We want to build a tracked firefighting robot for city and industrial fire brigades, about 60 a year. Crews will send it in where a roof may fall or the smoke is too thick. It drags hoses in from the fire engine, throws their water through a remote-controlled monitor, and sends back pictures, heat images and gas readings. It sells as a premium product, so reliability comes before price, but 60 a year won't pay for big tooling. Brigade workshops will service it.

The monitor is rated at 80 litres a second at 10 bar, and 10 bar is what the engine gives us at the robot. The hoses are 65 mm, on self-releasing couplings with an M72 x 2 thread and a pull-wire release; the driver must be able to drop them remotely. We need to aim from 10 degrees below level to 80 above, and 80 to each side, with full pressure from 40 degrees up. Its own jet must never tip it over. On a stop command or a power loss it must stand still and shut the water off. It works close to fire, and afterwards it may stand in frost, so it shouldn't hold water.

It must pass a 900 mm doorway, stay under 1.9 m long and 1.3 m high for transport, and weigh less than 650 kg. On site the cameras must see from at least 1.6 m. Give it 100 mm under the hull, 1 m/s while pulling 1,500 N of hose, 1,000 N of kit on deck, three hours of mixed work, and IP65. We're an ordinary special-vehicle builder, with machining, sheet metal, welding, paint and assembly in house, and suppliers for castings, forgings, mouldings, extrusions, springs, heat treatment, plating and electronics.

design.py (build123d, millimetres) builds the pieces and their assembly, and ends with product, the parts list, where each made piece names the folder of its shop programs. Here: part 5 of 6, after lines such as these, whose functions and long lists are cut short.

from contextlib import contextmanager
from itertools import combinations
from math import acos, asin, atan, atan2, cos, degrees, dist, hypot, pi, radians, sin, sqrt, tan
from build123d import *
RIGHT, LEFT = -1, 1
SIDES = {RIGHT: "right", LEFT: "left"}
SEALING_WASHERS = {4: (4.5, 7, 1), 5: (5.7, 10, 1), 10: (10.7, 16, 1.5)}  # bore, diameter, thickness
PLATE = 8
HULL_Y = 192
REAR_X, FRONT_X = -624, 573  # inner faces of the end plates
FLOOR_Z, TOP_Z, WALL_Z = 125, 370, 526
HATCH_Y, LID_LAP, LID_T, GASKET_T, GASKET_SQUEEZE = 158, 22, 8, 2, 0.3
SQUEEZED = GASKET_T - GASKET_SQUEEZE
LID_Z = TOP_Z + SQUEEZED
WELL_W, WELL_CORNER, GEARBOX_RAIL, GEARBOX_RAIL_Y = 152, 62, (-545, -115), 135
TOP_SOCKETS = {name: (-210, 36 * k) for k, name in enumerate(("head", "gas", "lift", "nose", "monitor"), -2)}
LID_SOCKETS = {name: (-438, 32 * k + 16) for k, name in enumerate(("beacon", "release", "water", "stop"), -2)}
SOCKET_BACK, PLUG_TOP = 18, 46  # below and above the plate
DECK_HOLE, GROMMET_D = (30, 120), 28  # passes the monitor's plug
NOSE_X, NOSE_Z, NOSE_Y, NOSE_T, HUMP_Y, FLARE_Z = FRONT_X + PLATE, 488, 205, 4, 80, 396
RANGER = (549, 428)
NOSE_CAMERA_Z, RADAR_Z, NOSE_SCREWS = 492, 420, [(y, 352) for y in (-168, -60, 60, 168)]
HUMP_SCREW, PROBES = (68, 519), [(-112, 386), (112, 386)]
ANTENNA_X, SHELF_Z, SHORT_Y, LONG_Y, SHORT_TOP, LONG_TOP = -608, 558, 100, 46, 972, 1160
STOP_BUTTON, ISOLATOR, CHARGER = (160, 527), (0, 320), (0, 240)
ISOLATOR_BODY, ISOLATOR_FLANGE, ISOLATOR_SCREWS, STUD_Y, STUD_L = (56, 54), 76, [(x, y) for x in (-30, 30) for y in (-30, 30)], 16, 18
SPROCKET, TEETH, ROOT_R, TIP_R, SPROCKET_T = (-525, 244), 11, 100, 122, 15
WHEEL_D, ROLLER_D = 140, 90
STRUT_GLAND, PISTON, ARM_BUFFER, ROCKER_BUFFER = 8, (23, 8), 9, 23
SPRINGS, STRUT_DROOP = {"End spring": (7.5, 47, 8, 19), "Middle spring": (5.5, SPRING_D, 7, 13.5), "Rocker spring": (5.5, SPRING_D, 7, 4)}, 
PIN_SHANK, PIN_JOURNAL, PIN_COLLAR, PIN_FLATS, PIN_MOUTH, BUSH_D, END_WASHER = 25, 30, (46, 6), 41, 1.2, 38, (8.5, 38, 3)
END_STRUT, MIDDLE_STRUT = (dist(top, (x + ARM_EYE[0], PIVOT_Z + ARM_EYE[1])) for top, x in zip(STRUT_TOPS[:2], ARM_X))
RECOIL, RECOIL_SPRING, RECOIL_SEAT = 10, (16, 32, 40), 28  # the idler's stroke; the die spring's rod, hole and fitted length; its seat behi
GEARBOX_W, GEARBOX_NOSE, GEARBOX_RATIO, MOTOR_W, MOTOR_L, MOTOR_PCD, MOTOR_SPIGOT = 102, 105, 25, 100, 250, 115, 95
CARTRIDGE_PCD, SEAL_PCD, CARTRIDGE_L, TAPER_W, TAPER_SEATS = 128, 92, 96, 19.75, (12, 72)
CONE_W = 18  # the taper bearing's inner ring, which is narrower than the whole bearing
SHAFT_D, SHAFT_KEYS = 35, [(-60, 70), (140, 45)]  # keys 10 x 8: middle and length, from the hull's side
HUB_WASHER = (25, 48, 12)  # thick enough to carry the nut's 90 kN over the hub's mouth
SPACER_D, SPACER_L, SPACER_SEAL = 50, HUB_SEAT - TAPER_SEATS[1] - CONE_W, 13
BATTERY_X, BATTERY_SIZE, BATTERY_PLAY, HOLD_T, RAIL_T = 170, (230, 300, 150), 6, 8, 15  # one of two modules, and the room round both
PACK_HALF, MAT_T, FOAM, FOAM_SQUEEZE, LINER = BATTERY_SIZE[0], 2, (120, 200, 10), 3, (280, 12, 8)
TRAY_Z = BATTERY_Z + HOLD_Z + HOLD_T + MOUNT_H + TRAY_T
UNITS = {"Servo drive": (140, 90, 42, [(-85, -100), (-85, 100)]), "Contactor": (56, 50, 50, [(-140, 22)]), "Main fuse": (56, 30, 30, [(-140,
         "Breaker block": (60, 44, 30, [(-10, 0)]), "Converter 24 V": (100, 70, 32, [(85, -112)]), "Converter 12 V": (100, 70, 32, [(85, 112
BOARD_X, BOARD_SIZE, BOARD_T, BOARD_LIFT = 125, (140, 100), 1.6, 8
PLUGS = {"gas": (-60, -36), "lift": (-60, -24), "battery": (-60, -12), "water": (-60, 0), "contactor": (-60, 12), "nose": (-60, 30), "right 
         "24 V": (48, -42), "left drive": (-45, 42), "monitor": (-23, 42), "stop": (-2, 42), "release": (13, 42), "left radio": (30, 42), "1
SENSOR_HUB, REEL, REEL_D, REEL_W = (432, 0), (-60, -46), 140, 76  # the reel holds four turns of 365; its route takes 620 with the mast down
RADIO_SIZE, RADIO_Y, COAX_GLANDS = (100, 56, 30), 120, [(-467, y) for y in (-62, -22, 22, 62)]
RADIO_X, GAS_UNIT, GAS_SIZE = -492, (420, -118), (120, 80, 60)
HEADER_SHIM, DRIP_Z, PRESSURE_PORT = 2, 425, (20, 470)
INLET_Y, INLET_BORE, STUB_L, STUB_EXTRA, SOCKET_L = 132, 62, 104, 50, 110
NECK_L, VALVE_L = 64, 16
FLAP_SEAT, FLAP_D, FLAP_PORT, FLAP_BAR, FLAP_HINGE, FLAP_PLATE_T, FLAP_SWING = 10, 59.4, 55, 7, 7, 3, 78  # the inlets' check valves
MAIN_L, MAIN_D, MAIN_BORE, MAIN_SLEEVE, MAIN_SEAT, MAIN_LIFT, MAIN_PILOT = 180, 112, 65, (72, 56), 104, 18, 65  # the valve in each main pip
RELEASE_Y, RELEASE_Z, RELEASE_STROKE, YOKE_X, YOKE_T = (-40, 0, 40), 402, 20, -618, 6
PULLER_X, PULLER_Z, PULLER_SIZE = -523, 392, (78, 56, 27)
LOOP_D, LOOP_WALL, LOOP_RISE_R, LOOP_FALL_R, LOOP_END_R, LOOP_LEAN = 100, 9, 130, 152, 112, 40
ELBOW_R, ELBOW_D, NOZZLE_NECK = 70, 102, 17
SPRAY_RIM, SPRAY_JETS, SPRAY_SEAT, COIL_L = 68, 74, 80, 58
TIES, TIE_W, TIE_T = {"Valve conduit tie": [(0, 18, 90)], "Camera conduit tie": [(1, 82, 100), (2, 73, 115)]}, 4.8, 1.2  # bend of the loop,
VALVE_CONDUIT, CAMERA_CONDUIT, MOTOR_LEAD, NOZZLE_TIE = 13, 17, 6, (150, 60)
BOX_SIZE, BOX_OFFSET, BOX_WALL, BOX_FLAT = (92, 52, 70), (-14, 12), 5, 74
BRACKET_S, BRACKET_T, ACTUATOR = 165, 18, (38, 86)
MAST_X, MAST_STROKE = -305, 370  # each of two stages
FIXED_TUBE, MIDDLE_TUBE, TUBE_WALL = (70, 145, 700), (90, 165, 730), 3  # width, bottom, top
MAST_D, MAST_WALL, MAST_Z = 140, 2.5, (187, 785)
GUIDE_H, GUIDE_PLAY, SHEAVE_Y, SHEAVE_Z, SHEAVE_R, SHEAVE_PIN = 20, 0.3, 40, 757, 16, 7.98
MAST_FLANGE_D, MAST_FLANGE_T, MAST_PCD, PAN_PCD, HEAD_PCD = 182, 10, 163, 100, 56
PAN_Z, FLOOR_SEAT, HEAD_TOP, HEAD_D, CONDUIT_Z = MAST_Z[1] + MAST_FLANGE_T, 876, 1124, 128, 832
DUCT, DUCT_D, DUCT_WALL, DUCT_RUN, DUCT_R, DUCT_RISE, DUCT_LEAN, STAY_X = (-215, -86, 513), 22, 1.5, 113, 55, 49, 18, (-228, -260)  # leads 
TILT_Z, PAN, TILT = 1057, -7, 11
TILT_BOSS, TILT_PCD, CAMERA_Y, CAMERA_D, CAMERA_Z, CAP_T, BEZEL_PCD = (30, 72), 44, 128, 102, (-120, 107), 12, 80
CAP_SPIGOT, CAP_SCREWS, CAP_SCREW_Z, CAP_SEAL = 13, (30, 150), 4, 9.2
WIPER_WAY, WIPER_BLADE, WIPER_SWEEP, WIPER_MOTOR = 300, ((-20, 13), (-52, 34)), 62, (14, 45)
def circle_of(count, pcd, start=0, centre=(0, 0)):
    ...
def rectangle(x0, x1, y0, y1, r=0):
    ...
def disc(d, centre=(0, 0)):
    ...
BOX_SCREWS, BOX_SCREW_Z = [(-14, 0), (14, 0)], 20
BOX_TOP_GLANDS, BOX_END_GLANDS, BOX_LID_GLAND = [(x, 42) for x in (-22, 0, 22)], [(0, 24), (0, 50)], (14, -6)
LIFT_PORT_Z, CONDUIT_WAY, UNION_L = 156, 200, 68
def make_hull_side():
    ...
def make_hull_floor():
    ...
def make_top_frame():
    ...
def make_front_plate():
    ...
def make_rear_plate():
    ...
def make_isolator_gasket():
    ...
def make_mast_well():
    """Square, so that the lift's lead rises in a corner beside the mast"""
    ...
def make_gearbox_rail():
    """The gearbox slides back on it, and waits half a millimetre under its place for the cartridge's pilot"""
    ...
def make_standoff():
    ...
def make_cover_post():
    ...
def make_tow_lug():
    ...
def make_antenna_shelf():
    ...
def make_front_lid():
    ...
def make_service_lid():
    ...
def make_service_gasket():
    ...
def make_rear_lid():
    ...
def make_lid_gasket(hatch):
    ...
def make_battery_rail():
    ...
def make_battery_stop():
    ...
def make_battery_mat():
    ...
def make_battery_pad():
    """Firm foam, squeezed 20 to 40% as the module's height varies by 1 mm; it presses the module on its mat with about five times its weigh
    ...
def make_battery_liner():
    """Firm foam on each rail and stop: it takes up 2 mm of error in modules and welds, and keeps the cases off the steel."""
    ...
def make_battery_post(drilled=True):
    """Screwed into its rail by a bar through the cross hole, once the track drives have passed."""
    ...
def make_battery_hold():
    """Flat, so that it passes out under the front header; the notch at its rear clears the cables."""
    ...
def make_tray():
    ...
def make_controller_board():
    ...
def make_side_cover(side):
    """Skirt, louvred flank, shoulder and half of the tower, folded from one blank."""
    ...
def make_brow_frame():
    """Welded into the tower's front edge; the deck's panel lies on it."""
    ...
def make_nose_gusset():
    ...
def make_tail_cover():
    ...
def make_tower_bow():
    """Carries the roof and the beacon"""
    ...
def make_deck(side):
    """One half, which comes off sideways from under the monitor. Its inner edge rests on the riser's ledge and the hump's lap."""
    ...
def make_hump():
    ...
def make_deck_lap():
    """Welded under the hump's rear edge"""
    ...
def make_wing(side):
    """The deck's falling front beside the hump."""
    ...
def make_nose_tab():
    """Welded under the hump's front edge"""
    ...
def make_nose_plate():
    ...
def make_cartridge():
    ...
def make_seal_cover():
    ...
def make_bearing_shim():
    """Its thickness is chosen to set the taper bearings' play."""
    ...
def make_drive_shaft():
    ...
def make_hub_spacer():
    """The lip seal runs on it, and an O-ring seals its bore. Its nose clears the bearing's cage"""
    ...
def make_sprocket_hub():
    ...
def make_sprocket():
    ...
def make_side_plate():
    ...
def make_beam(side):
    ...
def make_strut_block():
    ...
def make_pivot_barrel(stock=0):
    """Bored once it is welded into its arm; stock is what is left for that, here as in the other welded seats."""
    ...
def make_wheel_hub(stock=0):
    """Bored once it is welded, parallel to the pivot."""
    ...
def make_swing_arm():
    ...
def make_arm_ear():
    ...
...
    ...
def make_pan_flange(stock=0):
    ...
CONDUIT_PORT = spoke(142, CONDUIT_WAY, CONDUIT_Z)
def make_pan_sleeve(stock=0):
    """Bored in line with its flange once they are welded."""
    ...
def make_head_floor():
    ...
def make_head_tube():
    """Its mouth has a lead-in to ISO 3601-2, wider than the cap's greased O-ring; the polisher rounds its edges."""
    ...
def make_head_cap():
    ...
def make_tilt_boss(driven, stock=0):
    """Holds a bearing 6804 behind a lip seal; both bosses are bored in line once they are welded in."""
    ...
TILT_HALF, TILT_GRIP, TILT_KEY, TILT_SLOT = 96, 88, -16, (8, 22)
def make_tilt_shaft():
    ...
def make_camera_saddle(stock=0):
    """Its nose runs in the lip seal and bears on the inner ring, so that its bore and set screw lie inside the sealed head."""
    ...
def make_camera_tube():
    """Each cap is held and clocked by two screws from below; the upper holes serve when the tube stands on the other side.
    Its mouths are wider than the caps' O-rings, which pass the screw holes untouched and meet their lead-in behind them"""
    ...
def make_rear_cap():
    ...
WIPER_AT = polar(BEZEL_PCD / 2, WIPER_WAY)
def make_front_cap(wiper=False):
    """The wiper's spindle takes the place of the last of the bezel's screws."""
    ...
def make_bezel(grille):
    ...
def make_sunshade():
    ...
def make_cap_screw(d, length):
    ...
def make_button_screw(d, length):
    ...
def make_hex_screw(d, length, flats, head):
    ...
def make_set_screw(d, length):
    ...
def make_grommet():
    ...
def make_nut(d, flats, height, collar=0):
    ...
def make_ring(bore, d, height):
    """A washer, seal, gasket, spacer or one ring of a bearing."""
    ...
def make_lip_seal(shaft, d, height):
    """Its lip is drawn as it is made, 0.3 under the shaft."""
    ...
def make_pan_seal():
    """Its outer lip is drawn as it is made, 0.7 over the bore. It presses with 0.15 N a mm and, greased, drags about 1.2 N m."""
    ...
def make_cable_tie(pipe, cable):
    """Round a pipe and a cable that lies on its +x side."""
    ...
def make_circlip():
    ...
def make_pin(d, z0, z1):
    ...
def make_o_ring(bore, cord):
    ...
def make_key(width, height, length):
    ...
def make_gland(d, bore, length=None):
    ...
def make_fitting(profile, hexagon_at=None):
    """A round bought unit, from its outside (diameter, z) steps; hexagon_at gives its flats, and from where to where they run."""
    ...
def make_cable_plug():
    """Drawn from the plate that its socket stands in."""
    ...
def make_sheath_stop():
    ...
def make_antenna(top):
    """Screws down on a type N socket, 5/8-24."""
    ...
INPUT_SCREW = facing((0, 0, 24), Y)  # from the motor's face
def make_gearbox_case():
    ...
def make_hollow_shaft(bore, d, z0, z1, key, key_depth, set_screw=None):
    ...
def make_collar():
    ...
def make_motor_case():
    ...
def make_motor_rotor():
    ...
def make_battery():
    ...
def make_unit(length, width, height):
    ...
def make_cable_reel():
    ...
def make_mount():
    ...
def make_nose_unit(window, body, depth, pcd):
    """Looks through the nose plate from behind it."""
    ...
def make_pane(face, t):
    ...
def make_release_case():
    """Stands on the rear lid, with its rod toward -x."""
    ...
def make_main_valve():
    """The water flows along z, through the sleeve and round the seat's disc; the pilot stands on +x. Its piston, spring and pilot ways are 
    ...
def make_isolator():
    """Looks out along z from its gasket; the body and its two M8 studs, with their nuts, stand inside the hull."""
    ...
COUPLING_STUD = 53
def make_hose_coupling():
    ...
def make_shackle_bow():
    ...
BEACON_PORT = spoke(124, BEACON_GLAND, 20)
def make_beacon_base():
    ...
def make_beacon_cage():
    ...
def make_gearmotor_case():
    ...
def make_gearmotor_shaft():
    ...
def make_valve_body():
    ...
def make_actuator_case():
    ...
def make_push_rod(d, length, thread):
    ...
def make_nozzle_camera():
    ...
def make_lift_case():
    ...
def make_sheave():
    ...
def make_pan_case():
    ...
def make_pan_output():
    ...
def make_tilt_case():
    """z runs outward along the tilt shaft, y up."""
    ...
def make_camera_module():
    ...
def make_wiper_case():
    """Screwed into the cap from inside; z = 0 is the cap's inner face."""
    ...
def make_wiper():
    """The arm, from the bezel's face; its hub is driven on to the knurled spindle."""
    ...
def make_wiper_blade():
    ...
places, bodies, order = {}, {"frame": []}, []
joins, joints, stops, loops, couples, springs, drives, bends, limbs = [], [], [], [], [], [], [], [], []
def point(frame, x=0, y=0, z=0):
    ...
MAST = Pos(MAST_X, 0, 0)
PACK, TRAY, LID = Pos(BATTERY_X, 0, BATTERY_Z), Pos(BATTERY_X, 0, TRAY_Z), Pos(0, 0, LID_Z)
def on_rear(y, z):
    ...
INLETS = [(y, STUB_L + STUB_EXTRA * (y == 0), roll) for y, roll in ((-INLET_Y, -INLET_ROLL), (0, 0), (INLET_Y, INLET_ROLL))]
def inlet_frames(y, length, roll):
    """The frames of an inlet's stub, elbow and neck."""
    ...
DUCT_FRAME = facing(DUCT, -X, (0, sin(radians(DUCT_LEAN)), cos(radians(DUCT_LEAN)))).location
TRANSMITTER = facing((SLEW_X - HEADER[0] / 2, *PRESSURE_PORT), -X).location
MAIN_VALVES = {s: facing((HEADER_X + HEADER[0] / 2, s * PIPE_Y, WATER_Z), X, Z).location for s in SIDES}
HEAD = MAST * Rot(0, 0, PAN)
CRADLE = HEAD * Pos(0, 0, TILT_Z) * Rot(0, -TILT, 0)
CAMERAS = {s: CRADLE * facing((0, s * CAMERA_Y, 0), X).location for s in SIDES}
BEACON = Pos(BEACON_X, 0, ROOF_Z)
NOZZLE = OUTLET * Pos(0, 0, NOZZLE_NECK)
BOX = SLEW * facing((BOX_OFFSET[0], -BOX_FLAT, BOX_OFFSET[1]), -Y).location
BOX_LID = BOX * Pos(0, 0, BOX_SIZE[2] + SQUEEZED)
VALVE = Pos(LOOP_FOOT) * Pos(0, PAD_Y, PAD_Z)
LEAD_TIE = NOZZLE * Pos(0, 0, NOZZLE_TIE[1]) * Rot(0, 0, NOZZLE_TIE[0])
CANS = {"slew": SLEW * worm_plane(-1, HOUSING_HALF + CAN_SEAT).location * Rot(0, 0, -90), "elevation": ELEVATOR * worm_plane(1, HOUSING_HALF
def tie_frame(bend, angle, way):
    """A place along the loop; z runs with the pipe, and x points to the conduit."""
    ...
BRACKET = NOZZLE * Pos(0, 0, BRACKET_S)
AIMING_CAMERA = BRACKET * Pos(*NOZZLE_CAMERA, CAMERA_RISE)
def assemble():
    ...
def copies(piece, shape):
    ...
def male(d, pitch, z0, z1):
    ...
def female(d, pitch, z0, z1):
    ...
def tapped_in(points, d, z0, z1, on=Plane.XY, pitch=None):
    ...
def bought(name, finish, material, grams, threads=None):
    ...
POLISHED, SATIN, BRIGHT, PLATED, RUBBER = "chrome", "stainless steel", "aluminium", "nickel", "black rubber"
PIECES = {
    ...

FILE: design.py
    "Hose coupling": bought("self-releasing fire hose coupling 65 mm", "#3c3c42 paint", "aluminium", 1500, female(72, 2, 0, 28 + SQUEEZED)),
    "Brass plug": bought("hexagon plug M12", "brass", "brass", 20, male(12, 1.75, -9, 0)),
    "Gland M12": bought("cable gland M12 x 1.5", "nickel", "brass", 15, male(12, 1.5, -7, 0)),
    "Gland M16": bought("flameproof cable gland M16 x 1.5, for cable of 4 to 8", "nickel", "brass", 30, male(16, 1.5, -7, 0)),
    "Bulkhead socket": bought("sealed feed-through socket IP68, keyed, M20 x 1.5", "nickel", "brass", 45, male(20, 1.5, -PLATE, 0) + male(18, 1, 6, 16)),
    "Cable plug": bought("cable plug IP68, keyed, with coupling nut M18 x 1", "nickel", "brass", 50, female(18, 1, 6, 16)),
    "Conduit fitting": bought("conduit fitting M20 x 1.5", "stainless steel", "stainless steel 304", 45, male(20, 1.5, -7, 0)),
    "Conduit union": bought("long flameproof conduit union M20 x 1.5", "chrome", "stainless steel 304", 110, male(20, 1.5, -7, 0)),
    "Valve conduit tie": bought("cable tie 4.8 x 380", "black plastic", "PA6", 2) | {"flexible": True},
    "Camera conduit tie": bought("cable tie 4.8 x 400", "black plastic", "PA6", 2) | {"flexible": True},
    "Nozzle tie": bought("cable tie 4.8 x 360", "black plastic", "PA6", 2) | {"flexible": True},
    "Gearmotor case": bought("planetary geared servo motor 24 V 80 W 5 N m 100 rpm with built-in CAN driver and multi-turn absolute encoder", "black paint", "steel", 900),
    "Gearmotor shaft": bought("planetary geared servo motor 24 V 80 W 5 N m 100 rpm with built-in CAN driver and multi-turn absolute encoder", "steel", "steel C45", 26),
    "Spray valve": bought("solenoid valve 24 V 10 W, bore 12", "stainless steel", "stainless steel 304", 600, male(20, 1.5, -12, 0) + female(20, 1.5, 68, 82)),
    "Spray valve coil": bought("solenoid valve 24 V 10 W, bore 12", "black plastic", "steel", 450),
    "Spray valve nut": bought("solenoid valve 24 V 10 W, bore 12", POLISHED, "steel", 40),
    "Sleeve actuator case": bought("linear actuator 24 V 12 W 500 N, stroke 30, with end switches", "black paint", "aluminium", 550, tapped_in(circle_of(2, 34, 90), 5, 0, 12)),
    "Sleeve actuator rod": bought("linear actuator 24 V 12 W 500 N, stroke 30, with end switches", "stainless steel", "stainless steel 304", 60, female(6, 1, -15, 0)),
    "Nozzle camera": bought("flameproof aiming camera 12 V 3 W", "#e4e4e8 paint", "aluminium", 480),
    "Lift cylinder case": bought("electric lift cylinder 24 V 40 W 1500 N, stroke 370, self-locking, with end switches", "aluminium", "aluminium", 2600, female(12, 1.75, 0, 22)),
    "Lift cylinder rod": bought("electric lift cylinder 24 V 40 W 1500 N, stroke 370, self-locking, with end switches", "stainless steel", "stainless steel 304", 900, female(10, 1.5, -25, 0)),
    "Sheave": bought("ball-bearing rope sheave 36 x 8", "stainless steel", "stainless steel 304", 40),
    "Rope terminal": bought("swaged wire rope terminal M5", "stainless steel", "stainless steel 316", 5, male(5, 0.8, -12, 0)),
    "Pan actuator case": bought("worm geared servo actuator 24 V 15 W 10 N m with output bearing, built-in CAN driver, absolute encoder and slip ring", "black paint", "aluminium", 1100),
    "Pan actuator output": bought("worm geared servo actuator 24 V 15 W 10 N m with output bearing, built-in CAN driver, absolute encoder and slip ring", "steel", "steel C45", 450, tapped_in(circle_of(6, HEAD_PCD), 5, 72, FLOOR_SEAT - PAN_Z)),
    "Tilt gearmotor case": bought("worm geared servo motor 24 V 12 W 10 N m, hollow output 20, with built-in CAN driver and absolute encoder", "aluminium", "aluminium", 520, tapped_in(circle_of(4, TILT_PCD, 45), 4, TILT_BOSS[0], TILT_BOSS[0] - 11)),
    "Tilt gearmotor output": bought("worm geared servo motor 24 V 12 W 10 N m, hollow output 20, with built-in CAN driver and absolute encoder", "steel", "steel C45", 90),
    "Zoom camera": bought("zoom camera module 12 V 5 W with wiper output", "black plastic", "aluminium", 400, tapped_in(BOX_SCREWS, 4, CAMERA_Z[0] - 5, CAMERA_Z[0] + 7)),
    "Thermal camera": bought("thermal camera module 12 V 3 W", "black plastic", "aluminium", 380, tapped_in(BOX_SCREWS, 4, CAMERA_Z[0] - 5, CAMERA_Z[0] + 7)),
    "Glass window": bought("stepped toughened glass window 62 x 9", "clear", "glass", 61),
    "Germanium window": bought("germanium window 62 x 6", "#14161c plastic", "glass", 96),
    "Wiper motor case": bought("self-parking wiper motor 12 V 3 W 0.3 N m with sealed spindle", "steel", "steel", 40, male(6, 1, 0, 10)),
    "Wiper motor spindle": bought("self-parking wiper motor 12 V 3 W 0.3 N m with sealed spindle", "stainless steel", "stainless steel 304", 3),
    "Wiper": bought("window wiper arm with blade", "stainless steel", "stainless steel 304", 18),
    "Wiper blade": bought("window wiper arm with blade", "black rubber", "silicone", 1),
    "Lock nut M6": {"bought": "ISO7040 M6", "finish": SATIN},
    "Nut M12": {"bought": "ISO4032 M12", "finish": SATIN},
    "Lock nut M24": {"bought": "ISO7040 M24", "finish": SATIN},
    "Lock nut M8": {"bought": "ISO7040 M8", "finish": SATIN},
    "Lock nut M12": {"bought": "ISO7040 M12", "finish": SATIN},
    "Thin nut M20": {"bought": "ISO4035 M20x1.5", "finish": SATIN},
    "Thin nut M12": {"bought": "ISO4035 M12", "finish": SATIN},
    "Washer M24": {"bought": "ISO7089 M24", "finish": SATIN},
    "Baffle stem": {"bought": "ROD M12x285", "finish": SATIN},
    "Cartridge O-ring": {"bought": "ORING 144x2.5"},
    "Spacer O-ring": {"bought": "ORING 39.6x1.8"},
    "Valve O-ring": {"bought": "ORING 65x1.8"},
    "Tail O-ring": {"bought": "ORING 70.4x3.5"},
    "Cap O-ring": {"bought": "ORING 94x1.8"},
    "Head O-ring": {"bought": "ORING 116.8x2.4"},
    "Can O-ring": {"bought": "ORING 65x1.8"},
    "Swivel O-ring": {"bought": "ORING 86.4x3.5"},
    "Window O-ring": {"bought": "ORING 58x2"},
    "Sleeve O-ring": {"bought": "ORING 74.4x3.5"},
    "Wheel bearing inner ring": bought("sealed ball bearing 6204-2RS, greased for life", "steel", "bearing steel 100Cr6", 40),
    "Wheel bearing outer ring": bought("sealed ball bearing 6204-2RS, greased for life", "steel", "bearing steel 100Cr6", 66),
    "Worm bearing inner ring": bought("angular contact ball bearing 7002, 15 x 32 x 9", "steel", "bearing steel 100Cr6", 11),
    "Worm bearing outer ring": bought("angular contact ball bearing 7002, 15 x 32 x 9", "steel", "bearing steel 100Cr6", 19),
    "Tilt bearing inner ring": {"bought": "BEARING 6804"},
    "Tilt bearing outer ring": {"bought": "BEARING 6804"},
    "Button screw M3x8": {"bought": "ISO7380 M3x8", "finish": SATIN},
    "Button screw M3x10": {"bought": "ISO7380 M3x10", "finish": SATIN},
    "Button screw M4x6": {"bought": "ISO7380 M4x6", "finish": SATIN},
    "Button screw M4x8": {"bought": "ISO7380 M4x8", "finish": SATIN},
    "Button screw M4x10": {"bought": "ISO7380 M4x10", "finish": SATIN},
    "Button screw M4x12": {"bought": "ISO7380 M4x12", "finish": SATIN},
    "Button screw M5x8": {"bought": "ISO7380 M5x8", "finish": SATIN},
    "Button screw M5x10": {"bought": "ISO7380 M5x10", "finish": SATIN},
    "Button screw M6x12": {"bought": "ISO7380 M6x12", "finish": SATIN},
    "Button screw M6x16": {"bought": "ISO7380 M6x16", "finish": SATIN},
    "Button screw M8x20": {"bought": "ISO7380 M8x20", "finish": SATIN},
    "Button screw M8x45": {"bought": "ISO7380 M8x45", "finish": SATIN},
    "Button screw M8x60": {"bought": "ISO7380 M8x60", "finish": SATIN},
    "Cap screw M3x14": {"bought": "ISO4762 M3x14", "finish": SATIN},
    "Cap screw M4x8": {"bought": "ISO4762 M4x8", "finish": SATIN},
    "Cap screw M4x12": {"bought": "ISO4762 M4x12", "finish": SATIN},
    "Cap screw M4x14": {"bought": "ISO4762 M4x14", "finish": SATIN},
    "Cap screw M4x16": {"bought": "ISO4762 M4x16", "finish": SATIN},
    "Cap screw M4x30": {"bought": "ISO4762 M4x30", "finish": SATIN},
    "Cap screw M4x45": {"bought": "ISO4762 M4x45", "finish": SATIN},
    "Cap screw M5x12": {"bought": "ISO4762 M5x12", "finish": SATIN},
    "Cap screw M5x14": {"bought": "ISO4762 M5x14", "finish": SATIN},
    "Cap screw M5x16": {"bought": "ISO4762 M5x16", "finish": SATIN},
    "Cap screw M5x25": {"bought": "ISO4762 M5x25", "finish": SATIN},
    "Cap screw M6x16": {"bought": "ISO4762 M6x16", "finish": SATIN},
    "Cap screw M6x20": {"bought": "ISO4762 M6x20", "finish": SATIN},
    "Cap screw M6x25": {"bought": "ISO4762 M6x25", "finish": SATIN},
    "Cap screw M6x70": {"bought": "ISO4762 M6x70", "finish": "blackened steel"},
    "Cap screw M8x20": {"bought": "ISO4762 M8x20", "finish": SATIN},
    "Cap screw M8x25": {"bought": "ISO4762 M8x25", "finish": SATIN},
    "Cap screw M10x35": {"bought": "ISO4762 M10x35", "finish": SATIN},
    "Cap screw M10x45": {"bought": "ISO4762 M10x45", "finish": SATIN},
    "Cap screw M12x30": {"bought": "ISO4762 M12x30", "finish": SATIN},
    "Cap screw M12x35": {"bought": "ISO4762 M12x35", "finish": "blackened steel"},
    "Set screw M6x6": {"bought": "ISO4026 M6x6", "finish": SATIN},
    "Set screw M6x8": {"bought": "ISO4026 M6x8", "finish": SATIN},
    "Set screw M8x10": {"bought": "ISO4026 M8x10", "finish": SATIN},
}

# Cables

CONDUIT = "stainless steel"

def cable(d, *route, finish=RUBBER, bend=3.3):
    """Runs through corners, which are rounded to bend x d; a body's name holds for the corners after it."""
    body, corners = "frame", []
    for item in route:
        if isinstance(item, str):
            body = item
        else:
            corners.append((body, Vector(*item)))
    ways = [b - a for (_, a), (_, b) in zip(corners, corners[1:])]
    reach = [0, *(bend * d * tan(radians(a.get_angle(b)) / 2) for a, b in zip(ways, ways[1:])), 0]
    through = []
    for k, way in enumerate(ways):
        share = min(1, way.length / (reach[k] + reach[k + 1] + 1e-9))
        ends = [(corners[k][0], corners[k][1] + way.normalized() * reach[k] * share), (corners[k + 1][0], corners[k + 1][1] - way.normalized() * reach[k + 1] * share)]
        if (ends[0][1] - ends[1][1]).length < 2:
            ends = ends[-1:] if k == len(ways) - 1 else ends[:1]
        through += [[on, [round(v, 1) for v in at], [round(v, 3) for v in way.normalized()]] for on, at in ends]
    return {"d": d, "finish": finish, "through": through}


def power_cables():
    face, nose, z = BATTERY_X - PACK_HALF, BATTERY_X + PACK_HALF, TRAY_Z + 16
    motor, switch = SPROCKET[0] + GEARBOX_NOSE + MOTOR_L, REAR_X - PLATE - SQUEEZED + ISOLATOR_BODY[1] + STUD_L

    def between_modules(d, s, at, **look):
        return cable(d, *[(x, s * y, at) for x, y in ((nose, 108), (nose + 30, 108), (nose + 30, 166), (face - 30, 166), (face - 30, 108), (face, 108))], **look)

    runs = [between_modules(5, LEFT, 180),
            cable(10, (face, -32, 243), (-97, -32, 243), (-97, -32, z), (2, -32, z), finish="red rubber"),
            cable(8, (58, 8, 322), (130, 8, 322), finish="red rubber"),
            cable(9, (130, -12, 322), (110, -12, 322), (60, -47.5, 322), (-112, -47.5, 322), (-112, -47.5, 148), (-200, -100, 148), (-400, -100, 148), (-460, -30, 148), (-540, *CHARGER), (REAR_X - PLATE + 24, *CHARGER))]
    for s in SIDES:
        runs += [cable(10, (2, s * 18, z), (-130, s * 18, z), (-130, s * 18, 170), (-200, s * 105, 170), (-400, s * 105, 170), (-450, s * 30, 200), (-510, s * STUD_Y, ISOLATOR[1]), (switch, s * STUD_Y, ISOLATOR[1]), finish="red rubber"),
                 cable(8, (face, s * 57, 240), (-90, s * 57, 240), (-90, s * 57, z), (15, s * 66, z)),
                 between_modules(8, s, 198, finish="red rubber" if s == RIGHT else RUBBER),
                 cable(8, (58, 19 + s * 9, 336), (110, 19 + s * 9, 336), (110, s * 55, 336), finish="red rubber"),
                 cable(6, (182, s * 22, 322), (182, s * 92, 322), (205, s * 92, 322), finish="red rubber"),
                 cable(6, (155, s * 125, z), (205, s * 125, z)),
                 cable(12, (15, s * 98, 333), (-60, s * 98, 333), (-125, s * 115, SPROCKET[1]), (motor, s * 115, SPROCKET[1]), finish="orange rubber"),
                 cable(7, (15, s * 115, 338), (-60, s * 115, 338), (-125, s * 148, SPROCKET[1]), (motor, s * 148, SPROCKET[1]))]
    return runs


def from_plug(name, z=362):
    x, y = PLUGS[name]
    return [point(TRAY, BOARD_X + x, y, BOARD_LIFT + BOARD_T), (BATTERY_X + BOARD_X + x, y, z)]


def through_hull(d, name, lane, rise, *route):
    """Two leads: from the board over the tray to the back of a socket, and from its plug up to the height rise and on."""
    (x, y), plate = (TOP_SOCKETS[name], TOP_Z) if name in TOP_SOCKETS else (LID_SOCKETS[name], LID_Z + LID_T)
    past_well = [(x + 40, lane, 312)] * (x < MAST_X)
    return [cable(d, *from_plug(name), (180, lane, 362), (-100, lane, 362), (-160, lane, 312), *past_well, (x, y, 312), (x, y, plate - SOCKET_BACK)), cable(d, (x, y, plate + PLUG_TOP), (x, y, rise), *route)]


def control_cables():
    ahead, hub, corner, beacon = NOSE_X - 60, SENSOR_HUB[0] + RADIO_SIZE[1] / 2, MAST_X + WELL_CORNER, BEACON * BEACON_PORT.location
    pilots = {s: point(frame, MAIN_D / 2 + 48, s * 15, MAIN_PILOT) for s, frame in MAIN_VALVES.items()}
    runs = [cable(5, *from_plug("battery", 350), (-80, -8, 350), (-80, -8, 255), (BATTERY_X - PACK_HALF, -8, 255)),
            cable(5, *from_plug("contactor", 352), (58, 12, 352)),
            *through_hull(6, "lift", -10, 470, (corner, WELL_CORNER, 470), (corner, WELL_CORNER, LIFT_PORT_Z), (corner, 0, LIFT_PORT_Z), (MAST_X + 25, 0, LIFT_PORT_Z)),
            *through_hull(10, "head", -72, 450, (REEL[0] - REEL_D / 2, TOP_SOCKETS["head"][1], 450)),
            *through_hull(6, "gas", -34, 440, (-160, 2, 440), (-80, 2, 395), (50, 2, 395), (150, GAS_UNIT[1], 395), (GAS_UNIT[0] - GAS_SIZE[0] / 2, GAS_UNIT[1], 395)),
            *through_hull(9, "nose", 56, 448, (-150, 44, 448), (-60, 44, 398), (50, 44, 398), (160, 105, 398), (SENSOR_HUB[0], 105, 398), (SENSOR_HUB[0], RADIO_SIZE[0] / 2, 398)),
            cable(5, point(TRANSMITTER, z=85), point(TRANSMITTER, z=110), (-67, PRESSURE_PORT[0], 398), (50, PRESSURE_PORT[0], 398), (175, 90, 398), (415, 90, 398), (415, RADIO_SIZE[0] / 2, 398)),
            cable(6, (hub, 4, 402), (490, 4, 402), (490, 0, NOSE_CAMERA_Z), (ahead, 0, NOSE_CAMERA_Z)),
            cable(5, (hub, -4, 402), (500, -4, 402), (520, -4, RADAR_Z), (NOSE_X - 30, -4, RADAR_Z)),
            *through_hull(7, "beacon", -98, 470, (-374, -34, 560), (-372, -36, 610), (-371, -44, 660), (-385, -95, 722), point(beacon, z=46), point(beacon, z=20)),
            *through_hull(6, "stop", 98, 537, (-470, 75, 537), (-560, *STOP_BUTTON), (REAR_X - PLATE + 34, *STOP_BUTTON)),
            *through_hull(5, "water", -108, pilots[LEFT][2], (pilots[LEFT][0], 70, pilots[LEFT][2]), pilots[LEFT]),
            cable(5, *[(x, y, z - 10) for x, y, z in pilots.values()]),
            *through_hull(4, "release", 108, 450, (-468, 0, 450), (-468, 0, PULLER_Z), (PULLER_X + PULLER_SIZE[0] / 2, 0, PULLER_Z))]
    for s, name in SIDES.items():
        supply, (x, y) = ("24 V", "12 V")[s > 0], PLUGS[("24 V", "12 V")[s > 0]]
        runs += [cable(5, *from_plug(f"{name} drive", 345), (205, s * 64, 345), (155, s * 64, 345)),
                 cable(6, *from_plug(supply, 350), (BATTERY_X + BOARD_X + x, s * 80, 350), (345, s * 112, 330), (305, s * 112, 330)),
                 cable(6, *from_plug(f"{name} radio"), (200, s * 125, 362), (-60, s * 125, 362), (-120, s * RADIO_Y, 350), (RADIO_X + RADIO_SIZE[0] / 2, s * RADIO_Y, 350)),
                 cable(5, (hub, s * 22, 390), (510, s * 22, 390), (RANGER[0], s * 110, RANGER[1]), (RANGER[0], s * (HULL_Y - 24), RANGER[1])),
                 cable(4, (hub, s * 34, 390), (505, s * 34, 390), (535, s * PROBES[1][0], PROBES[1][1]), (NOSE_X + NOSE_T - 12, s * PROBES[1][0], PROBES[1][1]))]
        runs += [cable(5, (hub, s * port, 402), (x, s * port, 402), (x + 20, s * y, 460), (NOSE_X - 40, s * y, 450), (NOSE_X + NOSE_T - 26, s * y, 450)) for port, x, y in ((12, 500, 125), (20, 484, 165))]
        for (gx, gy), port, y in zip(COAX_GLANDS[2:], (-500, COAX_GLANDS[3][0]), (LONG_Y, SHORT_Y)):
            runs.append(cable(6, (port, s * (RADIO_Y - RADIO_SIZE[1] / 2), 348), *[(port, s * 45, 348)] * (port < -480), (gx, s * gy, 348), (gx, s * gy, 519), (ANTENNA_X, s * y, 519), (ANTENNA_X, s * y, SHELF_Z - SOCKET_BACK)))
    for k, (inlet, y) in enumerate(zip(INLETS, RELEASE_Y)):
        neck, stop = inlet_frames(*inlet)[2], on_rear(y, RELEASE_Z)
        runs += [cable(1.5, "hose release", (YOKE_X + YOKE_T, y, RELEASE_Z), "frame", point(stop, z=12), finish=CONDUIT),
                 cable(4, point(stop, z=12), point(stop, z=45), f"inlet {k + 1}", point(neck, COUPLING_STUD + 17, 0, -15), point(neck, COUPLING_STUD, 0, 8), point(neck, COUPLING_STUD, 0, NECK_L - 42))]
    return runs


def mast_cables():
    top, pan, tilt = "mast top", "head pan", "head tilt"
    port = MAST * CONDUIT_PORT.location
    reel, knee = (REEL[0] - REEL_D / 2, REEL[1] - REEL_W / 2 + 12, DUCT[2]), DUCT_RUN + DUCT_R
    runs = [cable(16, reel, (reel[0] - 15, *reel[1:]), point(DUCT_FRAME, z=-20), point(DUCT_FRAME, z=knee), point(DUCT_FRAME, 175, 0, knee), top, (-455, -105, 765), point(port, z=UNION_L + 36), point(port, z=UNION_L),
                  finish=CONDUIT, bend=DUCT_R / 16),
            cable(10, top, point(port, z=UNION_L), point(port, z=-29)),
            cable(4, tilt, point(CAMERAS[RIGHT], WIPER_AT[0] - 5, -22, 15), point(CAMERAS[RIGHT], *WIPER_AT, 15), point(CAMERAS[RIGHT], *WIPER_AT, CAMERA_Z[1] - CAP_SPIGOT - WIPER_MOTOR[1])),
            cable(5, pan, point(HEAD, 0, -5, FLOOR_SEAT), point(HEAD, 0, -5, FLOOR_SEAT + 25), point(HEAD, 0, -16, TILT_Z - 145), point(HEAD, 0, -16, TILT_Z - 135))]
    for s in SIDES:
        lane, slot_y = 1.9 * s, sum(TILT_SLOT) / 2 - s * 5
        runs.append(cable(3.2, pan, point(HEAD, 2.5 * s, 3, FLOOR_SEAT), point(HEAD, 2.5 * s, 3, 930), point(HEAD, 46, slot_y, 985), tilt, point(CRADLE, 44, slot_y, lane), point(CRADLE, 0, slot_y, lane),
                          point(CRADLE, 0, s * (CAMERA_Y - 22), lane)))
        up, down = s * (SHEAVE_Y - SHEAVE_R), s * (SHEAVE_Y + SHEAVE_R)
        runs.append(cable(2, (MAST_X, up, FIXED_TUBE[2] + 22), "mast middle", (MAST_X, up, SHEAVE_Z + SHEAVE_R), (MAST_X, down, SHEAVE_Z + SHEAVE_R), top, (MAST_X, down, MAST_Z[0] + GUIDE_H + 10), finish=CONDUIT, bend=SHEAVE_R / 2))
    return runs


def under_tie(frame, pipe, d):
    """Where a cable enters and leaves a tie."""
    return [point(frame, (pipe + d) / 2, 0, z) for z in (-TIE_W, TIE_W)]


def monitor_cables():
    valve, camera = ([under_tie(tie_frame(*station), LOOP_D, d) for station in stations] for stations, d in zip(TIES.values(), (VALVE_CONDUIT, CAMERA_CONDUIT)))
    tips = [point(BOX * port.location, z=16) for port in BOX_PORTS]
    above = [point(BOX * port.location, z=50) for port in BOX_PORTS]
    cans = [[point(can * CAN_PORT.location, z=z) for z in (-14, 38)] for can in CANS.values()]
    inside = [point(BOX * port.location, z=-BOX_WALL) for port in BOX_PORTS]
    return [*through_hull(8, "monitor", 74, 504, (-120, 72, 504), (-50, DECK_HOLE[1], 504), (*DECK_HOLE, 504), (*DECK_HOLE, 590), (-40, 80, 590), "slew", (-50, -40, 613), (-30, *tips[3][1:]), inside[3]),
            cable(MOTOR_LEAD, "slew", *cans[0], (-40, 55, 633), (5, -30, 703), (30, -100, above[0][2]), above[0], inside[0]),
            cable(MOTOR_LEAD, "slew", *cans[1], (0, -45, 603), (-10, *tips[4][1:]), inside[4]),
            cable(MOTOR_LEAD, "slew", inside[1], above[1], (175, -78, 763), (200, -10, 693), "elevation", point(LEAD_TIE, 62, 0, -45), *under_tie(LEAD_TIE, ELBOW_D, MOTOR_LEAD), point(LEAD_TIE, 68, 0, 26), point(NOZZLE, -20, 85, 110),
                  point(BRACKET, *ACTUATOR, -45), point(BRACKET, *ACTUATOR, -1), point(BRACKET, *ACTUATOR, BRACKET_T)),
            cable(VALVE_CONDUIT, "slew", tips[2], (*tips[2][:2], 763), (185, -70, 748), (176, 0, 758), *valve[0], (168, -24, 843), (200, -58, 938), point(VALVE, 62, 88, 48), point(VALVE, 62, 28, 48), finish=CONDUIT),
            cable(CAMERA_CONDUIT, "slew", point(BOX_LID, *BOX_LID_GLAND, 28), (103, -240, 658), (4, -222, 648), (22, -150, 763), (35, -60, 883), (100, -45, 963), (166, -110, 918), (196, -226, 871), *camera[0], (270, -303, 770),
                  (308, -270, 721), *camera[1], (335, -178, 701), (341, -177, 731), "elevation", point(AIMING_CAMERA, 34, -6, -108), point(AIMING_CAMERA, z=-72), point(AIMING_CAMERA, z=-40), finish=CONDUIT, bend=6)]


if __name__ == "__main__":
    assemble()
    assembly = Compound(children=[
        *copies("Hull floor", make_hull_floor()),  # Hull floor
        *copies("Hull side", make_hull_side()),  # Hull side
        *copies("Front plate", make_front_plate()),  # Front plate
        *copies("Rear plate", make_rear_plate()),  # Rear plate
        *copies("Top frame", make_top_frame()),  # Top frame
        *copies("Mast well", make_mast_well()),  # Mast well
        *copies("Standoff", make_standoff()),  # Standoff
        *copies("Cover post", make_cover_post()),  # Cover post
        *copies("Tow lug", make_tow_lug()),  # Tow lug
        *copies("Antenna shelf", make_antenna_shelf()),  # Antenna shelf
        *copies("Battery rail", make_battery_rail()),  # Battery rail
        *copies("Battery stop", make_battery_stop()),  # Battery stop
        *copies("Gearbox rail", make_gearbox_rail()),  # Gearbox rail
        *copies("Front lid", make_front_lid()),  # Front lid
        *copies("Rear lid", make_rear_lid()),  # Rear lid
        *copies("Front gasket", make_lid_gasket("front")),  # Front gasket
        *copies("Rear gasket", make_lid_gasket("rear")),  # Rear gasket
        *copies("Service lid", make_service_lid()),  # Service lid
        *copies("Service gasket", make_service_gasket()),  # Service gasket
        *copies("Isolator gasket", make_isolator_gasket()),  # Isolator gasket
        *copies("Battery hold", make_battery_hold()),  # Battery hold
        *copies("Battery post", make_battery_post()),  # Battery post
        *copies("Battery mat", make_battery_mat()),  # Battery mat
        *copies("Battery pad", make_battery_pad()),  # Battery pad
        *copies("Battery liner", make_battery_liner()),  # Battery liner
        *copies("Tray", make_tray()),  # Tray
        *copies("Controller board", make_controller_board()),  # Controller board
        *copies("Right side cover", make_side_cover(RIGHT)),  # Right side cover
        *copies("Left side cover", make_side_cover(LEFT)),  # Left side cover
        *copies("Brow frame", make_brow_frame()),  # Brow frame
        *copies("Nose gusset", make_nose_gusset()),  # Nose gusset
        *copies("Tail cover", make_tail_cover()),  # Tail cover
        *copies("Tower bow", make_tower_bow()),  # Tower bow
        *copies("Right deck", make_deck(RIGHT)),  # Right deck
        *copies("Left deck", make_deck(LEFT)),  # Left deck
        *copies("Hump", make_hump()),  # Hump
        *copies("Deck lap", make_deck_lap()),  # Deck lap
        *copies("Right wing", make_wing(RIGHT)),  # Right wing
        *copies("Left wing", make_wing(LEFT)),  # Left wing
        *copies("Nose tab", make_nose_tab()),  # Nose tab
        *copies("Nose plate", make_nose_plate()),  # Nose plate
        *copies("Cartridge", make_cartridge()),  # Cartridge
        *copies("Seal cover", make_seal_cover()),  # Seal cover
        *copies("Bearing shim", make_bearing_shim()),  # Bearing shim
        *copies("Drive shaft", make_drive_shaft()),  # Drive shaft
        *copies("Hub spacer", make_hub_spacer()),  # Hub spacer
        *copies("Hub washer", make_ring(*HUB_WASHER)),  # Hub washer
        *copies("Sprocket hub", make_sprocket_hub()),  # Sprocket hub
        *copies("Sprocket", make_sprocket()),  # Sprocket
        *copies("Side plate", make_side_plate()),  # Side plate
        *copies("Right beam", make_beam(RIGHT)),  # Right beam
        *copies("Left beam", make_beam(LEFT)),  # Left beam
        *copies("Strut block", make_strut_block()),  # Strut block
        *copies("Swing arm", make_swing_arm()),  # Swing arm
        *copies("Pivot barrel", make_pivot_barrel()),  # Pivot barrel
        *copies("Wheel hub", make_wheel_hub()),  # Wheel hub
        *copies("Arm ear", make_arm_ear()),  # Arm ear
        *copies("Rocker", make_rocker()),  # Rocker
        *copies("Rocker ear", make_rocker_ear()),  # Rocker ear
        *copies("Idler block", make_idler_block()),  # Idler block
        *copies("Tension screw", make_tension_screw()),  # Tension screw
        *copies("Carrier post", make_carrier_post()),  # Carrier post
        *copies("Pivot pin", make_pivot_pin()),  # Pivot pin
        *copies("Pivot bush", make_pivot_bush()),  # Pivot bush
        *copies("Pivot washer", make_ring(*END_WASHER)),  # Pivot washer
        *copies("Pivot cap", make_pivot_cap()),  # Pivot cap
        *copies("Axle", make_axle()),  # Axle
        *copies("Wheel disc", make_disc(WHEEL_D)),  # Wheel disc
        *copies("Roller disc", make_disc(ROLLER_D)),  # Roller disc
        *copies("Hub cap", make_hub_cap()),  # Hub cap
        *copies("Middle spring", make_spring("Middle spring", MIDDLE_STRUT)),  # Middle spring
        *copies("End spring", make_spring("End spring", END_STRUT)),  # End spring
        *copies("Rocker spring", make_spring("Rocker spring", END_STRUT)),  # Rocker spring
        *copies("Rear header", make_header(front=False)),  # Rear header
        *copies("Front header", make_header(front=True)),  # Front header
        *copies("Header end", make_header_end()),  # Header end
        *copies("Header shim", make_header_shim()),  # Header shim
        *copies("Main pipe", make_main_pipe()),  # Main pipe
        *copies("Outer stub", make_stub(STUB_L)),  # Outer stub
        *copies("Middle stub", make_stub(STUB_L + STUB_EXTRA)),  # Middle stub
        *copies("Inlet neck", make_stub(NECK_L, piloted=False)),  # Inlet neck
        *copies("Inlet socket", make_inlet_socket()),  # Inlet socket
        *copies("Inlet tail", make_inlet_tail()),  # Inlet tail
        *copies("Union nut", make_union_nut()),  # Union nut
        *copies("Half ring", make_half_ring()),  # Half ring
        *copies("Check valve", make_check_valve()),  # Check valve
        *copies("Valve flap", make_valve_flap()),  # Valve flap
        *copies("Flap plate", make_flap_plate()),  # Flap plate
        *copies("Flap bar", make_flap_bar()),  # Flap bar
        *copies("Inlet elbow", make_inlet_elbow()),  # Inlet elbow
        *copies("Inlet gasket", make_ring(INLET_BORE, 69.4, GASKET_T)),  # Inlet gasket
        *copies("Release yoke", make_release_yoke()),  # Release yoke
        *copies("Riser", make_riser()),  # Riser
        *copies("Base gasket", make_base_gasket()),  # Base gasket
        *copies("Monitor base", make_monitor_base()),  # Monitor base
        *copies("Spigot", make_spigot()),  # Spigot
        *copies("Gear housing", make_gear_housing()),  # Gear housing
        *copies("Worm wheel", make_worm_wheel()),  # Worm wheel
        *copies("Worm", make_worm()),  # Worm
        *copies("Worm cap", make_worm_cap()),  # Worm cap
        *copies("Worm shim", make_worm_shim()),  # Worm shim
        *copies("Handwheel", make_handwheel(80)),  # Handwheel
        *copies("Slew knob", make_handwheel(46)),  # Slew knob
        *copies("Motor adapter", make_motor_adapter()),  # Motor adapter
        *copies("Motor can", make_motor_can()),  # Motor can
        *copies("Loop flange", make_loop_flange()),  # Loop flange
        *copies("Monitor loop", make_monitor_loop()),  # Monitor loop
        *copies("Outlet elbow", make_outlet_elbow()),  # Outlet elbow
        *copies("Junction box", make_junction_box()),  # Junction box
        *copies("Junction gasket", make_junction_gasket()),  # Junction gasket
        *copies("Junction lid", make_junction_lid()),  # Junction lid
        *copies("Spray head", make_spray_head()),  # Spray head
        *copies("Spray cap", make_spray_cap()),  # Spray cap
        *copies("Nozzle adapter", make_nozzle_adapter()),  # Nozzle adapter
        *copies("Nozzle gasket", make_ring(90.5, ELBOW_D, GASKET_T)),  # Nozzle gasket
        *copies("Nozzle body", make_nozzle_body()),  # Nozzle body
        *copies("Spider", make_spider()),  # Spider
        *copies("Baffle", make_baffle()),  # Baffle
        *copies("Spray sleeve", make_spray_sleeve()),  # Spray sleeve
        *copies("Sleeve lug", make_sleeve_lug()),  # Sleeve lug
        *copies("Nozzle bracket", make_nozzle_bracket()),  # Nozzle bracket
        *copies("Mast foot", make_mast_foot()),  # Mast foot
        *copies("Fixed tube", make_fixed_tube()),  # Fixed tube
        *copies("Middle tube", make_middle_tube()),  # Middle tube
        *copies("Top tube", make_top_tube()),  # Top tube
        *copies("Fixed guide", make_fixed_guide()),  # Fixed guide
        *copies("Middle guide", make_middle_guide()),  # Middle guide
        *copies("Top guide", make_top_guide()),  # Top guide
        *copies("Sheave block", make_sheave_block()),  # Sheave block
        *copies("Conduit duct", make_conduit_duct()),  # Conduit duct
        *copies("Duct stay", make_duct_stay()),  # Duct stay
        *copies("Mast flange", make_mast_flange()),  # Mast flange
        *copies("Pan flange", make_pan_flange()),  # Pan flange
        *copies("Pan sleeve", make_pan_sleeve()),  # Pan sleeve
        *copies("Head floor", make_head_floor()),  # Head floor
        *copies("Head tube", make_head_tube()),  # Head tube
        *copies("Head cap", make_head_cap()),  # Head cap
        *copies("Drive boss", make_tilt_boss(driven=True)),  # Drive boss
        *copies("Tilt boss", make_tilt_boss(driven=False)),  # Tilt boss
        *copies("Tilt shaft", make_tilt_shaft()),  # Tilt shaft
        *copies("Camera saddle", make_camera_saddle()),  # Camera saddle
        *copies("Camera tube", make_camera_tube()),  # Camera tube
        *copies("Rear cap", make_rear_cap()),  # Rear cap
        *copies("Front cap", make_front_cap()),  # Front cap
        *copies("Wiper cap", make_front_cap(wiper=True)),  # Wiper cap
        *copies("Bezel", make_bezel(grille=False)),  # Bezel
        *copies("Grille", make_bezel(grille=True)),  # Grille
        *copies("Sunshade", make_sunshade()),  # Sunshade
        *copies("Track", make_track()),  # Track
        *copies("Rear strut barrel", make_strut_barrel()),  # Rear strut barrel
        *copies("Rear strut rod", make_strut_rod(END_STRUT, STRUT_DROOP)),  # Rear strut rod
        *copies("Rear strut buffer", make_buffer(ARM_BUFFER)),  # Rear strut buffer
        *copies("Middle strut barrel", make_strut_barrel()),  # Middle strut barrel
        *copies("Middle strut rod", make_strut_rod(MIDDLE_STRUT, STRUT_DROOP)),  # Middle strut rod
        *copies("Middle strut buffer", make_buffer(ARM_BUFFER)),  # Middle strut buffer
        *copies("Front strut barrel", make_strut_barrel()),  # Front strut barrel
        *copies("Front strut rod", make_strut_rod(END_STRUT, 0)),  # Front strut rod
        *copies("Front strut buffer", make_buffer(ROCKER_BUFFER)),  # Front strut buffer
        *copies("Preload ring", make_preload_ring()),  # Preload ring
        *copies("Recoil spring", make_ring(*RECOIL_SPRING)),  # Recoil spring
        *copies("Gearbox case", make_gearbox_case()),  # Gearbox case
        *copies("Gearbox input", make_hollow_shaft(19, 34, 5, GEARBOX_NOSE - 28, 6, 2.8, INPUT_SCREW)),  # Gearbox input
        *copies("Gearbox output", make_hollow_shaft(SHAFT_D, 55, -PLATE - GEARBOX_W, -PLATE - 0.5, 10, 3.3)),  # Gearbox output
        *copies("Track motor case", make_motor_case()),  # Track motor case
        *copies("Track motor rotor", make_motor_rotor()),  # Track motor rotor
        *copies("Taper bearing inner ring", make_ring(40, 57, CONE_W)),  # Taper bearing inner ring
        *copies("Taper bearing outer ring", make_ring(57.2, 80, TAPER_W)),  # Taper bearing outer ring
        *copies("Shaft seal", make_lip_seal(SPACER_D, 68, 8)),  # Shaft seal
        *copies("Worm seal", make_lip_seal(12, 22, 5)),  # Worm seal
        *copies("Tilt seal", make_lip_seal(24, 32, 7)),  # Tilt seal

        *copies("Pan seal", make_pan_seal()),  # Pan seal
        *copies("Shaft collar", make_collar()),  # Shaft collar
        *copies("Sealing washer M4", make_ring(*SEALING_WASHERS[4])),  # Sealing washer M4
        *copies("Sealing washer M5", make_ring(*SEALING_WASHERS[5])),  # Sealing washer M5
        *copies("Sealing washer M10", make_ring(*SEALING_WASHERS[10])),  # Sealing washer M10
        *copies("Cable reel", make_cable_reel()),  # Cable reel
        *copies("Sheave pin", make_pin(SHEAVE_PIN, 0, 40)),  # Sheave pin
        *copies("Gearbox key", make_key(10, 8, SHAFT_KEYS[0][1])),  # Gearbox key
        *copies("Sprocket key", make_key(10, 8, SHAFT_KEYS[1][1])),  # Sprocket key
        *copies("Wheel key", make_key(6, 6, 22)),  # Wheel key
        *copies("Tilt key", make_key(5, 5, 20)),  # Tilt key
        *copies("Swivel bearing inner ring", make_ring(100, 107.5, 13)),  # Swivel bearing inner ring
        *copies("Swivel bearing outer ring", make_ring(107.56, 125, 13)),  # Swivel bearing outer ring
        *copies("Circlip", make_circlip()),  # Circlip
        *copies("Battery", make_battery()),  # Battery
        *copies("Tray mount", make_mount()),  # Tray mount
        *copies("Servo drive", make_unit(*UNITS["Servo drive"][:3])),  # Servo drive
        *copies("Contactor", make_unit(*UNITS["Contactor"][:3])),  # Contactor
        *copies("Main fuse", make_unit(*UNITS["Main fuse"][:3])),  # Main fuse
        *copies("Breaker block", make_unit(*UNITS["Breaker block"][:3])),  # Breaker block
        *copies("Converter 24 V", make_unit(*UNITS["Converter 24 V"][:3])),  # Converter 24 V
        *copies("Converter 12 V", make_unit(*UNITS["Converter 12 V"][:3])),  # Converter 12 V
        *copies("Grommet", make_grommet()),  # Grommet
        *copies("Board spacer", make_ring(3.2, 6, BOARD_LIFT)),  # Board spacer
        *copies("Data radio", make_unit(*RADIO_SIZE)),  # Data radio
        *copies("Video radio", make_unit(*RADIO_SIZE)),  # Video radio
        *copies("Sensor hub", make_unit(*RADIO_SIZE)),  # Sensor hub
        *copies("Gas sensor", make_unit(*GAS_SIZE)),  # Gas sensor
        *copies("Pressure transmitter", make_fitting([(20, -12), (20, 0), (26, 0), (26, 70, -1), (14, 70), (14, 85)], (27, 0, 12))),  # Pressure transmitter
        *copies("Temperature probe", make_fitting([(8, -12), (8, 0), (12, 0), (12, 4), (6, 4), (6, 16, 2)], (13, 0, 4))),  # Temperature probe
        *copies("Release actuator case", make_release_case()),  # Release actuator case
        *copies("Release actuator rod", make_push_rod(10, 87, 6)),  # Release actuator rod
        *copies("Sheath stop", make_sheath_stop()),  # Sheath stop
        *copies("Stop button", make_fitting([(20, -34), (20, 0), (30, 0), (30, 12), (18, 12), (18, 18), (40, 18), (40, 30, 6)])),  # Stop button
        *copies("Isolator", make_isolator()),  # Isolator
        *copies("Charge socket", make_fitting([(20, -24), (20, 0), (34, 0), (34, 24, 2)])),  # Charge socket
        *copies("Side ranger", make_fitting([(16, -24), (16, 0), (21, 0), (21, 19, 1)])),  # Side ranger
        *copies("Lamp", make_fitting([(20, -26), (20, 0), (28, 0), (28, 4, 1), (20, 4), (20, 6, 1.5)])),  # Lamp
        *copies("Nose camera", make_nose_unit(disc(64), (96, 66), 60, 82)),  # Nose camera
        *copies("Nose camera window", make_pane(disc(40), 1)),  # Nose camera window
        *copies("Obstacle radar", make_nose_unit(rectangle(-38, 38, -24, 24, 3), (110, 52), 30, 96)),  # Obstacle radar
        *copies("Obstacle radar window", make_pane(rectangle(-29, 29, -15, 15, 2), 1)),  # Obstacle radar window
        *copies("Short antenna", make_antenna(SHORT_TOP)),  # Short antenna
        *copies("Long antenna", make_antenna(LONG_TOP)),  # Long antenna
        *copies("Antenna socket", make_fitting([(16, -SOCKET_BACK), (16, 0), (18, 0), (18, 3), (15.9, 3), (15.9, 14)], (19, 0, 3))),  # Antenna socket
        *copies("Beacon base", make_beacon_base()),  # Beacon base
        *copies("Beacon lens", make_fitting([(80, 0), (80, 80, 30)])),  # Beacon lens
        *copies("Beacon cage", make_beacon_cage()),  # Beacon cage
        *copies("Beacon gland", make_fitting([(18, 0), (18, 20, 3)], (20, 0, 9))),  # Beacon gland
        *copies("Shackle bow", make_shackle_bow()),  # Shackle bow
        *copies("Shackle pin", make_fitting([(12, -40), (12, 0), (20, 0), (20, 7, 2)])),  # Shackle pin
        *copies("Main valve", make_main_valve()),  # Main valve
        *copies("Main valve sleeve", make_ring(MAIN_BORE, *MAIN_SLEEVE)),  # Main valve sleeve
        *copies("Drip valve", make_fitting([(16, -PLATE), (16, 0), (22, 0), (22, 11), (18, 11), (18, 19), (10, 19), (10, 24)], (19, 11, 19))),  # Drip valve
        *copies("Hose coupling", make_hose_coupling()),  # Hose coupling
        *copies("Brass plug", make_hex_screw(12, 9, 17, 6)),  # Brass plug
        *copies("Gland M12", make_gland(12, 8.5)),  # Gland M12
        *copies("Gland M16", make_gland(16, 9)),  # Gland M16
        *copies("Bulkhead socket", make_fitting([(20, -SOCKET_BACK), (20, 0), (23, 0), (23, 4), (18, 4), (18, 16)], (24, 0, 4))),  # Bulkhead socket
        *copies("Cable plug", make_cable_plug()),  # Cable plug
        *copies("Conduit fitting", make_gland(20, 17)),  # Conduit fitting
        *copies("Conduit union", make_gland(20, 17, UNION_L)),  # Conduit union
        *copies("Valve conduit tie", make_cable_tie(LOOP_D, VALVE_CONDUIT)),  # Valve conduit tie
        *copies("Camera conduit tie", make_cable_tie(LOOP_D, CAMERA_CONDUIT)),  # Camera conduit tie
        *copies("Nozzle tie", make_cable_tie(ELBOW_D, MOTOR_LEAD)),  # Nozzle tie
        *copies("Gearmotor case", make_gearmotor_case()),  # Gearmotor case
        *copies("Gearmotor shaft", make_gearmotor_shaft()),  # Gearmotor shaft
        *copies("Spray valve", make_valve_body()),  # Spray valve
        *copies("Spray valve coil", make_fitting([(56, 0, 2), (56, COIL_L, 2)])),  # Spray valve coil
        *copies("Spray valve nut", make_fitting([(46, 0), (46, 2), (30, 2), (30, 4), (8, 4), (8, 14, 2)], (14, 4, 11))),  # Spray valve nut
        *copies("Sleeve actuator case", make_actuator_case()),  # Sleeve actuator case
        *copies("Sleeve actuator rod", make_push_rod(12, 91, 6)),  # Sleeve actuator rod
        *copies("Nozzle camera", make_nozzle_camera()),  # Nozzle camera
        *copies("Lift cylinder case", make_lift_case()),  # Lift cylinder case
        *copies("Lift cylinder rod", make_push_rod(25, 479, 10)),  # Lift cylinder rod
        *copies("Sheave", make_sheave()),  # Sheave
        *copies("Rope terminal", make_fitting([(5, -12), (5, 0), (8, 0), (8, 10, 1)])),  # Rope terminal
        *copies("Pan actuator case", make_pan_case()),  # Pan actuator case
        *copies("Pan actuator output", make_pan_output()),  # Pan actuator output
        *copies("Tilt gearmotor case", make_tilt_case()),  # Tilt gearmotor case
        *copies("Tilt gearmotor output", make_hollow_shaft(20, 30, 0.5 - TILT_BOSS[0], 27.5 - TILT_BOSS[0], 5, 2.3)),  # Tilt gearmotor output
        *copies("Zoom camera", make_camera_module()),  # Zoom camera
        *copies("Thermal camera", make_camera_module()),  # Thermal camera
        *copies("Glass window", make_fitting([(61.8, 0), (61.8, 6), (51.6, 6), (51.6, 9)])),  # Glass window
        *copies("Germanium window", make_pane(disc(61.8), 6)),  # Germanium window
        *copies("Wiper motor case", make_wiper_case()),  # Wiper motor case
        *copies("Wiper motor spindle", make_pin(3, -11.5, CAP_SPIGOT + CAP_T + 13)),  # Wiper motor spindle
        *copies("Wiper", make_wiper()),  # Wiper
        *copies("Wiper blade", make_wiper_blade()),  # Wiper blade
        *copies("Lock nut M6", make_nut(6, 10, 5.2, 1.8)),  # Lock nut M6
        *copies("Nut M12", make_nut(12, 18, 10.8)),  # Nut M12
        *copies("Lock nut M24", make_nut(24, 36, 21.5, 7.2)),  # Lock nut M24
        *copies("Lock nut M8", make_nut(8, 13, 6.8, 2.4)),  # Lock nut M8
        *copies("Lock nut M12", make_nut(12, 18, 10.8, 3.6)),  # Lock nut M12
        *copies("Thin nut M20", make_nut(20, 30, 10)),  # Thin nut M20
        *copies("Thin nut M12", make_nut(12, 18, 6)),  # Thin nut M12
        *copies("Washer M24", make_ring(25, 44, 4)),  # Washer M24
        *copies("Baffle stem", make_pin(12, -285, 0)),  # Baffle stem
        *copies("Cartridge O-ring", make_o_ring(144, 2.5)),  # Cartridge O-ring
        *copies("Spacer O-ring", make_o_ring(39.6, 1.8)),  # Spacer O-ring
        *copies("Valve O-ring", make_o_ring(65, 1.8)),  # Valve O-ring
        *copies("Tail O-ring", make_o_ring(70.4, 3.5)),  # Tail O-ring
        *copies("Cap O-ring", make_o_ring(94, 1.8)),  # Cap O-ring
        *copies("Head O-ring", make_o_ring(116.8, 2.4)),  # Head O-ring
        *copies("Can O-ring", make_o_ring(65, 1.8)),  # Can O-ring
        *copies("Swivel O-ring", make_o_ring(86.4, 3.5)),  # Swivel O-ring
        *copies("Window O-ring", make_o_ring(58, 2)),  # Window O-ring
        *copies("Sleeve O-ring", make_o_ring(74.4, 3.5)),  # Sleeve O-ring
        *copies("Wheel bearing inner ring", make_ring(20, 28.6, 14)),  # Wheel bearing inner ring
        *copies("Wheel bearing outer ring", make_ring(28.8, 47, 14)),  # Wheel bearing outer ring
        *copies("Worm bearing inner ring", make_ring(15, 20.4, 9)),  # Worm bearing inner ring
        *copies("Worm bearing outer ring", make_ring(20.46, 32, 9)),  # Worm bearing outer ring
        *copies("Tilt bearing inner ring", make_ring(20, 23.8, 7)),  # Tilt bearing inner ring
        *copies("Tilt bearing outer ring", make_ring(24, 32, 7)),  # Tilt bearing outer ring
        *copies("Button screw M3x8", make_button_screw(3, 8)),  # Button screw M3x8
        *copies("Button screw M3x10", make_button_screw(3, 10)),  # Button screw M3x10
        *copies("Button screw M4x6", make_button_screw(4, 6)),  # Button screw M4x6
        *copies("Button screw M4x8", make_button_screw(4, 8)),  # Button screw M4x8
        *copies("Button screw M4x10", make_button_screw(4, 10)),  # Button screw M4x10
        *copies("Button screw M4x12", make_button_screw(4, 12)),  # Button screw M4x12
        *copies("Button screw M5x8", make_button_screw(5, 8)),  # Button screw M5x8
        *copies("Button screw M5x10", make_button_screw(5, 10)),  # Button screw M5x10
        *copies("Button screw M6x12", make_button_screw(6, 12)),  # Button screw M6x12
        *copies("Button screw M6x16", make_button_screw(6, 16)),  # Button screw M6x16
        *copies("Button screw M8x20", make_button_screw(8, 20)),  # Button screw M8x20
        *copies("Button screw M8x45", make_button_screw(8, 45)),  # Button screw M8x45
        *copies("Button screw M8x60", make_button_screw(8, 60)),  # Button screw M8x60
        *copies("Cap screw M3x14", make_cap_screw(3, 14)),  # Cap screw M3x14
        *copies("Cap screw M4x8", make_cap_screw(4, 8)),  # Cap screw M4x8
        *copies("Cap screw M4x12", make_cap_screw(4, 12)),  # Cap screw M4x12
        *copies("Cap screw M4x14", make_cap_screw(4, 14)),  # Cap screw M4x14
        *copies("Cap screw M4x16", make_cap_screw(4, 16)),  # Cap screw M4x16
        *copies("Cap screw M4x30", make_cap_screw(4, 30)),  # Cap screw M4x30
        *copies("Cap screw M4x45", make_cap_screw(4, 45)),  # Cap screw M4x45
        *copies("Cap screw M5x12", make_cap_screw(5, 12)),  # Cap screw M5x12
        *copies("Cap screw M5x14", make_cap_screw(5, 14)),  # Cap screw M5x14
        *copies("Cap screw M5x16", make_cap_screw(5, 16)),  # Cap screw M5x16
        *copies("Cap screw M5x25", make_cap_screw(5, 25)),  # Cap screw M5x25
        *copies("Cap screw M6x16", make_cap_screw(6, 16)),  # Cap screw M6x16
        *copies("Cap screw M6x20", make_cap_screw(6, 20)),  # Cap screw M6x20
        *copies("Cap screw M6x25", make_cap_screw(6, 25)),  # Cap screw M6x25
        *copies("Cap screw M6x70", make_cap_screw(6, 70)),  # Cap screw M6x70
        *copies("Cap screw M8x20", make_cap_screw(8, 20)),  # Cap screw M8x20
        *copies("Cap screw M8x25", make_cap_screw(8, 25)),  # Cap screw M8x25
        *copies("Cap screw M10x35", make_cap_screw(10, 35)),  # Cap screw M10x35
        *copies("Cap screw M10x45", make_cap_screw(10, 45)),  # Cap screw M10x45
        *copies("Cap screw M12x30", make_cap_screw(12, 30)),  # Cap screw M12x30
        *copies("Cap screw M12x35", make_cap_screw(12, 35)),  # Cap screw M12x35
        *copies("Set screw M6x6", make_set_screw(6, 6)),  # Set screw M6x6
        *copies("Set screw M6x8", make_set_screw(6, 8)),  # Set screw M6x8
        *copies("Set screw M8x10", make_set_screw(8, 10)),  # Set screw M8x10
    ])
    flaps, water_on = {limb["name"]: FLAP_SWING for limb in limbs}, {f"{name} main valve": MAIN_LIFT for name in SIDES.values()}
    product = {
        "name": "Tracked firefighting robot",
        "yearly": 60,
        "pieces": PIECES,
        "bodies": bodies, "joins": joins, "joints": joints, "stops": stops, "loops": loops, "couples": couples, "springs": springs, "bends": bends, "limbs": limbs, "drives": drives,
